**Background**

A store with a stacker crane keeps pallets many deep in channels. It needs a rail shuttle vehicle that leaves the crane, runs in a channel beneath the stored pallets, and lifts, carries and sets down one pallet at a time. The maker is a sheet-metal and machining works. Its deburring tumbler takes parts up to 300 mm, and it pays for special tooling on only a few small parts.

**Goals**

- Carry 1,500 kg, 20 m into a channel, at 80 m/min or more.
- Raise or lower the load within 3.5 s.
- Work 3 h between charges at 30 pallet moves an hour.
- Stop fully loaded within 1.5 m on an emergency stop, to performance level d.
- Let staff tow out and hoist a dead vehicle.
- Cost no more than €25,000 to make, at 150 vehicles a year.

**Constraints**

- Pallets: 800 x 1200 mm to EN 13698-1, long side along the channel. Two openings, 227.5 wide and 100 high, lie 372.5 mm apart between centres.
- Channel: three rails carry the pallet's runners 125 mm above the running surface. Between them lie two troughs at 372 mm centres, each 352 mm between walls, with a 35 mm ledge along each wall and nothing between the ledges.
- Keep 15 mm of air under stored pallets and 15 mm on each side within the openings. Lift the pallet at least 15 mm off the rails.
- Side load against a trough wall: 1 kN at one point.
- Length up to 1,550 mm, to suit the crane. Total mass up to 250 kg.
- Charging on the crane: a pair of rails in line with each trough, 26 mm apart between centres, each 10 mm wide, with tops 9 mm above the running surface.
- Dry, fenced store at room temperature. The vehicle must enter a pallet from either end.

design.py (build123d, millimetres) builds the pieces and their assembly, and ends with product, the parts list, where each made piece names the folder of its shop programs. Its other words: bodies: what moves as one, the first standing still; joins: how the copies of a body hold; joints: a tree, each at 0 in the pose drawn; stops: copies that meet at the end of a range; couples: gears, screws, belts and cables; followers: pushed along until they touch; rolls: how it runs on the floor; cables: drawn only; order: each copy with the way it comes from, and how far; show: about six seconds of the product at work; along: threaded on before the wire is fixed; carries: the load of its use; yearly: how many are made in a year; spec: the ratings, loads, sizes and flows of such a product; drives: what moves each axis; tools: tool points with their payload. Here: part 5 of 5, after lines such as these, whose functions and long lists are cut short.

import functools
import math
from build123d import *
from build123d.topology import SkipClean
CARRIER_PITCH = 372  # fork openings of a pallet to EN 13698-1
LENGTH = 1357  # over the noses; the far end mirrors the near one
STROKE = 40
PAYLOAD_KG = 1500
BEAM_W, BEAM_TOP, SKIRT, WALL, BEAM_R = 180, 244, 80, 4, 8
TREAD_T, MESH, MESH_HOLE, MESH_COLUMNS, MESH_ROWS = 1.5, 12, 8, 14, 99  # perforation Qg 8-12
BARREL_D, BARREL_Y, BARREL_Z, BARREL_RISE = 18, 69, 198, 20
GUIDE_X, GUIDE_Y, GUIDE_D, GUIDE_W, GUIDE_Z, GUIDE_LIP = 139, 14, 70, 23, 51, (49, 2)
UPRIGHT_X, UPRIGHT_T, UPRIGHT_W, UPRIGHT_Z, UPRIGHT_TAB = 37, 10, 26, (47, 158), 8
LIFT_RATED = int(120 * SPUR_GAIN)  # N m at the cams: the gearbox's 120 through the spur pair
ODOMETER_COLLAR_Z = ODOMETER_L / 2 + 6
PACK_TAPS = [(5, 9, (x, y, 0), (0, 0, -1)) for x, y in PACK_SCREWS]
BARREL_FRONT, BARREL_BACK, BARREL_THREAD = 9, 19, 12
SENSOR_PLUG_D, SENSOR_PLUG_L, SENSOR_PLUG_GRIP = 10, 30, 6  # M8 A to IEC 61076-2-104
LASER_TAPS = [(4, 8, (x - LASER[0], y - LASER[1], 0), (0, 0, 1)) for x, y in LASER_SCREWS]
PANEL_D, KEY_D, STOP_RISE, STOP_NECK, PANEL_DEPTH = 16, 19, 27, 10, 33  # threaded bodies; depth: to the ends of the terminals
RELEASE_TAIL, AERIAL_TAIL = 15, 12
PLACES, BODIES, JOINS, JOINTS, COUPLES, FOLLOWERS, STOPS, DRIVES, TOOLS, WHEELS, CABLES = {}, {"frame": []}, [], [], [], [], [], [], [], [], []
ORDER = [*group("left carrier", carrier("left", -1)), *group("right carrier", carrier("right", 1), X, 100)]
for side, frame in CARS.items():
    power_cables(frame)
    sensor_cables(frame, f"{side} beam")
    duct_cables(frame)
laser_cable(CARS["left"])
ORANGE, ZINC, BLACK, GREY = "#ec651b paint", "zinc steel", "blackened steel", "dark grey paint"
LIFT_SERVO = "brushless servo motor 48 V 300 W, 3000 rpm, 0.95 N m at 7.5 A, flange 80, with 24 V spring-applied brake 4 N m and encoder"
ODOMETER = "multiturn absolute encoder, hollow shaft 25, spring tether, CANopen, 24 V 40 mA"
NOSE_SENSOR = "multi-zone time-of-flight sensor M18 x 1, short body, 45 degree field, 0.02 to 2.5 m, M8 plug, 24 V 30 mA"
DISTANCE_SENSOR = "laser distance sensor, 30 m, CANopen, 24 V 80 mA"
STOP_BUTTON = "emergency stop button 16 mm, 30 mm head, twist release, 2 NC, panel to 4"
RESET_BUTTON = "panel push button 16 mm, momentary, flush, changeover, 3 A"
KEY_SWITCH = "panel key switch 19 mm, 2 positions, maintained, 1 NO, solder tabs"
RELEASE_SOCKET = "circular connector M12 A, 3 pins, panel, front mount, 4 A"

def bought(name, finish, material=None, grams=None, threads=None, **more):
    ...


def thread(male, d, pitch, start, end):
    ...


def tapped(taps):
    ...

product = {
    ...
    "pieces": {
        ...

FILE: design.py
        "Lift brake": bought(LIFT_SERVO, ZINC, "steel", 550),
        "Lift encoder": bought(LIFT_SERVO, "black plastic", "PBT-GF30", 80),
        "Axle encoder": bought(ODOMETER, "aluminium", "aluminium", 220),
        "Axle encoder hub": bought(ODOMETER, "steel", "stainless steel", 130, tapped([(4, 6, (18.5, 0, ODOMETER_COLLAR_Z), (1, 0, 0))])),
        "Axle encoder tether": bought(ODOMETER, "stainless steel", "stainless spring steel 301", 3, flexible=True),
        "Battery pack": bought("lithium battery pack 48 V 16 Ah, 60 A, with protection board, thermistor, CAN, on/off input that cuts all outlets, switched charge inlet and fused 5 A outlet", "#23262b paint", "aluminium", 4400, tapped(PACK_TAPS)),
        "Servo drive": bought("servo drive 48 V, 20 A, 60 A peak, CANopen, safe torque off, brake chopper, screw terminals", "black anodised aluminium", "aluminium", 240),
        "Lift drive": bought("servo drive 48 V, 7.5 A, 10 A peak, CANopen, safe torque off, screw terminals", "black anodised aluminium", "aluminium", 210),
        "Brake resistor": bought("braking resistor 1.5 ohm 100 W, 4 kJ pulse, aluminium case", "gold anodised aluminium", "aluminium", 150),
        "Fuse holder": bought("fuse holder with screw terminals and MIDI fuse 70 V 60 A", "black plastic", "PA6-GF30 V0", 45),
        "Contactor": bought("DC contactor 48 V 100 A with mirror contact and screw terminals, coil 24 V 4 W", "grey plastic", "PA6-GF30 V0", 190),
        "Safety radio": bought("two-way wireless safety link 2.4 GHz, PL d, stop input, 2 force-guided relay outputs 2 A, CAN, 24 V 80 mA", "yellow plastic", "PC-ABS V0", 110),
        "Sensor hub": bought("sensor distributor, 4 x M8 sockets, 24 V", "yellow plastic", "PBT-GF30", 45),
        "Pallet sensor": bought("photoelectric sensor with background suppression, 24 V 20 mA", "blue plastic", "ABS", 15),
        "Nose sensor": bought(NOSE_SENSOR, "#3b3632 plastic", "brass", 35, [thread(True, BARREL_D, 1, 0, -BARREL_THREAD), thread(True, 8, 1, -BARREL_THREAD, -BARREL_BACK)]),
        "Sensor nut": bought("sensor lock nut M18 x 1", "nickel", "brass", 8, [thread(False, BARREL_D, 1, 0, 4)]),
        "Sensor plug": bought("moulded cable socket M8 A, 4 poles, straight, 30 V 3 A", "black plastic", "TPU", 5, [thread(False, 8, 1, 0, SENSOR_PLUG_GRIP)]),
        "Lift switch": bought("inductive proximity switch M12 x 1 with hexagon collar, 4 mm, 24 V 10 mA", "nickel", "brass", 22, [thread(True, 12, 1, 0, 0.5 - UPRIGHT_T)]),
        "Aerial nut": bought("lock nut M12 x 1", "nickel", "brass", 5, [thread(False, 12, 1, 0, 4)]),
        "Laser sensor": bought(DISTANCE_SENSOR, "#38363c plastic", "ABS", 85, tapped(LASER_TAPS)),
        "Laser window": bought(DISTANCE_SENSOR, "#6a1020 plastic", "acrylic", 2),
        "Laser cover": bought(DISTANCE_SENSOR, "#9a2a1c plastic", "acrylic", 1),
        "Stop button": bought(STOP_BUTTON, "yellow plastic", "PA6", 5, [thread(True, PANEL_D, 1, -0.5, -STOP_NECK)]),
        "Stop button head": bought(STOP_BUTTON, "red plastic", "PA6", 6),
        "Stop button nut": bought(STOP_BUTTON, "grey plastic", "PA6", 1, [thread(False, PANEL_D, 1, 0, 4)]),
        "Stop button contacts": bought(STOP_BUTTON, "grey plastic", "PA6", 6),
        "Reset button": bought(RESET_BUTTON, "stainless steel", "stainless steel 304", 14, [thread(True, PANEL_D, 1, 0, -15)]),
        "Reset button cap": bought(RESET_BUTTON, "blue plastic", "PC", 0.5),
        "Reset button nut": bought(RESET_BUTTON, "nickel", "brass", 2.5, [thread(False, PANEL_D, 1, 0, 3)]),
        "Key switch": bought(KEY_SWITCH, "chrome", "zinc", 35, [thread(True, KEY_D, 1, 0, -14)]),
        "Key switch nut": bought(KEY_SWITCH, "nickel", "brass", 3, [thread(False, KEY_D, 1, 0, 3)]),
        "Release socket": bought(RELEASE_SOCKET, "nickel", "brass", 20, [thread(True, PANEL_D, 1.5, 0, -RELEASE_TAIL)]),
        "Release socket nut": bought(RELEASE_SOCKET, "nickel", "brass", 3, [thread(False, PANEL_D, 1.5, 0, 3)]),
        "Aerial": bought("screw-mount puck aerial 2.4 GHz, two leads, M12 x 1", "black plastic", "ABS", 25, [thread(True, 12, 1, 0, -AERIAL_TAIL)]),
    },
    "bodies": BODIES,
    "joins": JOINS,
    "joints": JOINTS,
    "stops": STOPS,
    "couples": COUPLES,
    "followers": FOLLOWERS,
    "drives": DRIVES,
    "tools": TOOLS,
    "rolls": {"along": [0, 1, 0], "wheels": WHEELS},
    # Rails of each carrier
    #   48 V, 60 A from the pack through the 60 A fuse and the contactor to both drives (6 mm2 silicone wires). The board charges the drives'
    #     capacitors through 47 ohm before the contactor closes. The travel drive's chopper puts what the pack can't take into the braking resistor.
    #   48 V, 2 A from the pack's fused outlet to the control board, which makes 24 V, 3 A and 3.3 V, 0.5 A. That cable also carries the pack's CAN and on/off input.
    #   48 V, 16 A from the two charging contacts to the pack's inlet, which is dead until it sees the charger (2.5 mm2 wires).
    #   24 V, 1.5 A, safe: behind the board's two force-guided stop relays and the safety radio's contacts, all in series. It feeds both brakes, the contactor's
    #     coil and the drives' torque enable, each through its own diode. A suppressor across each coil lets it drop at once, whichever end is opened.
    # Key switch: holds its carrier's pack on. With the key out, every outlet of that pack is dead.
    # Travel motor (18 A, 54 A peak) and lift motor (7.5 A, 10 A peak): each from its own drive by a motor cable and an encoder cable.
    #   Each brake (24 V 0.5 A) has its own cable from the board. The drives take 24 V, CAN and the torque enable from the board.
    # Axle encoder and laser distance sensor: 24 V and CAN from the board. Lift switches: board inputs.
    # Nose and pallet sensors: to the distributor in the beam, then by one looped cable to board inputs.
    # Stop button: one contact lies in the plus of the first stop relay, the other in the minus of the second. Each relay holds itself, so it stays off when
    #   the button is twisted out, and either takes the safe 24 V away: the brakes close, the drives lose their torque and the contactor opens.
    # Reset button: pressed, it charges a capacitor through the break contacts of both relays and of the contactor; let go, it gives the charge to the relays.
    #   A welded contact or a stuck button thus bars the start, and the controller has no part in it.
    # Safety radio: 24 V, CAN and the stop relays' output from the board. It opens its contacts when the other carrier or the crane stops, or is silent
    #   for 50 ms, and it carries the carriers' positions, which keep them in step. It shares the two-lead aerial with the controller.
    # Release socket: 24 V from outside opens the travel brake, with pack and board dead, so that the carrier can be towed.
    # The 6 mm2 wires end in plugs at the pack and in screw terminals elsewhere, the charging wires in ring terminals, and the panel's cables on its parts' tabs.
    #   Each other cable ends at the socket of its keyed plug, and no plug fits a socket that is wired otherwise; but for the nose sensors' they are left out
    "cables": CABLES,
    "order": ORDER,
    "show": [
        {"move": {"left lift": 180, "right lift": 180}, "seconds": 1.2},
        {"move": {"roll": -500}, "seconds": 1.8},
        {"move": {"left lift": 0, "right lift": 0}, "seconds": 1.5},
        {"move": {"roll": 0}, "seconds": 1.8},
    ],
    "carries": [{"on": ["Tread-1", "Tread-2"], "newtons": round(PAYLOAD_KG * 9.81)}],
    "spec": {
        "size": [CARRIER_PITCH + 2 * GUIDE_X + GUIDE_D, LENGTH + GUIDE_D - 2 * GUIDE_Y, BEAM_TOP + TREAD_T],
        "grams": 200000,
        "volts": 48,
        "watts": 1500,
        "work": [{"drive": "left lift", "by": "motor", "out": "left beam", "travel": STROKE, "newtons": round(PAYLOAD_KG * 9.81 / 2), "rated": 1000 * LIFT_RATED}],
        "loads": [{"on": "Guide tyre-1", "newtons": 1000, "way": [1, 0, 0]}],  # a guide roller against the trough's wall
    },
}
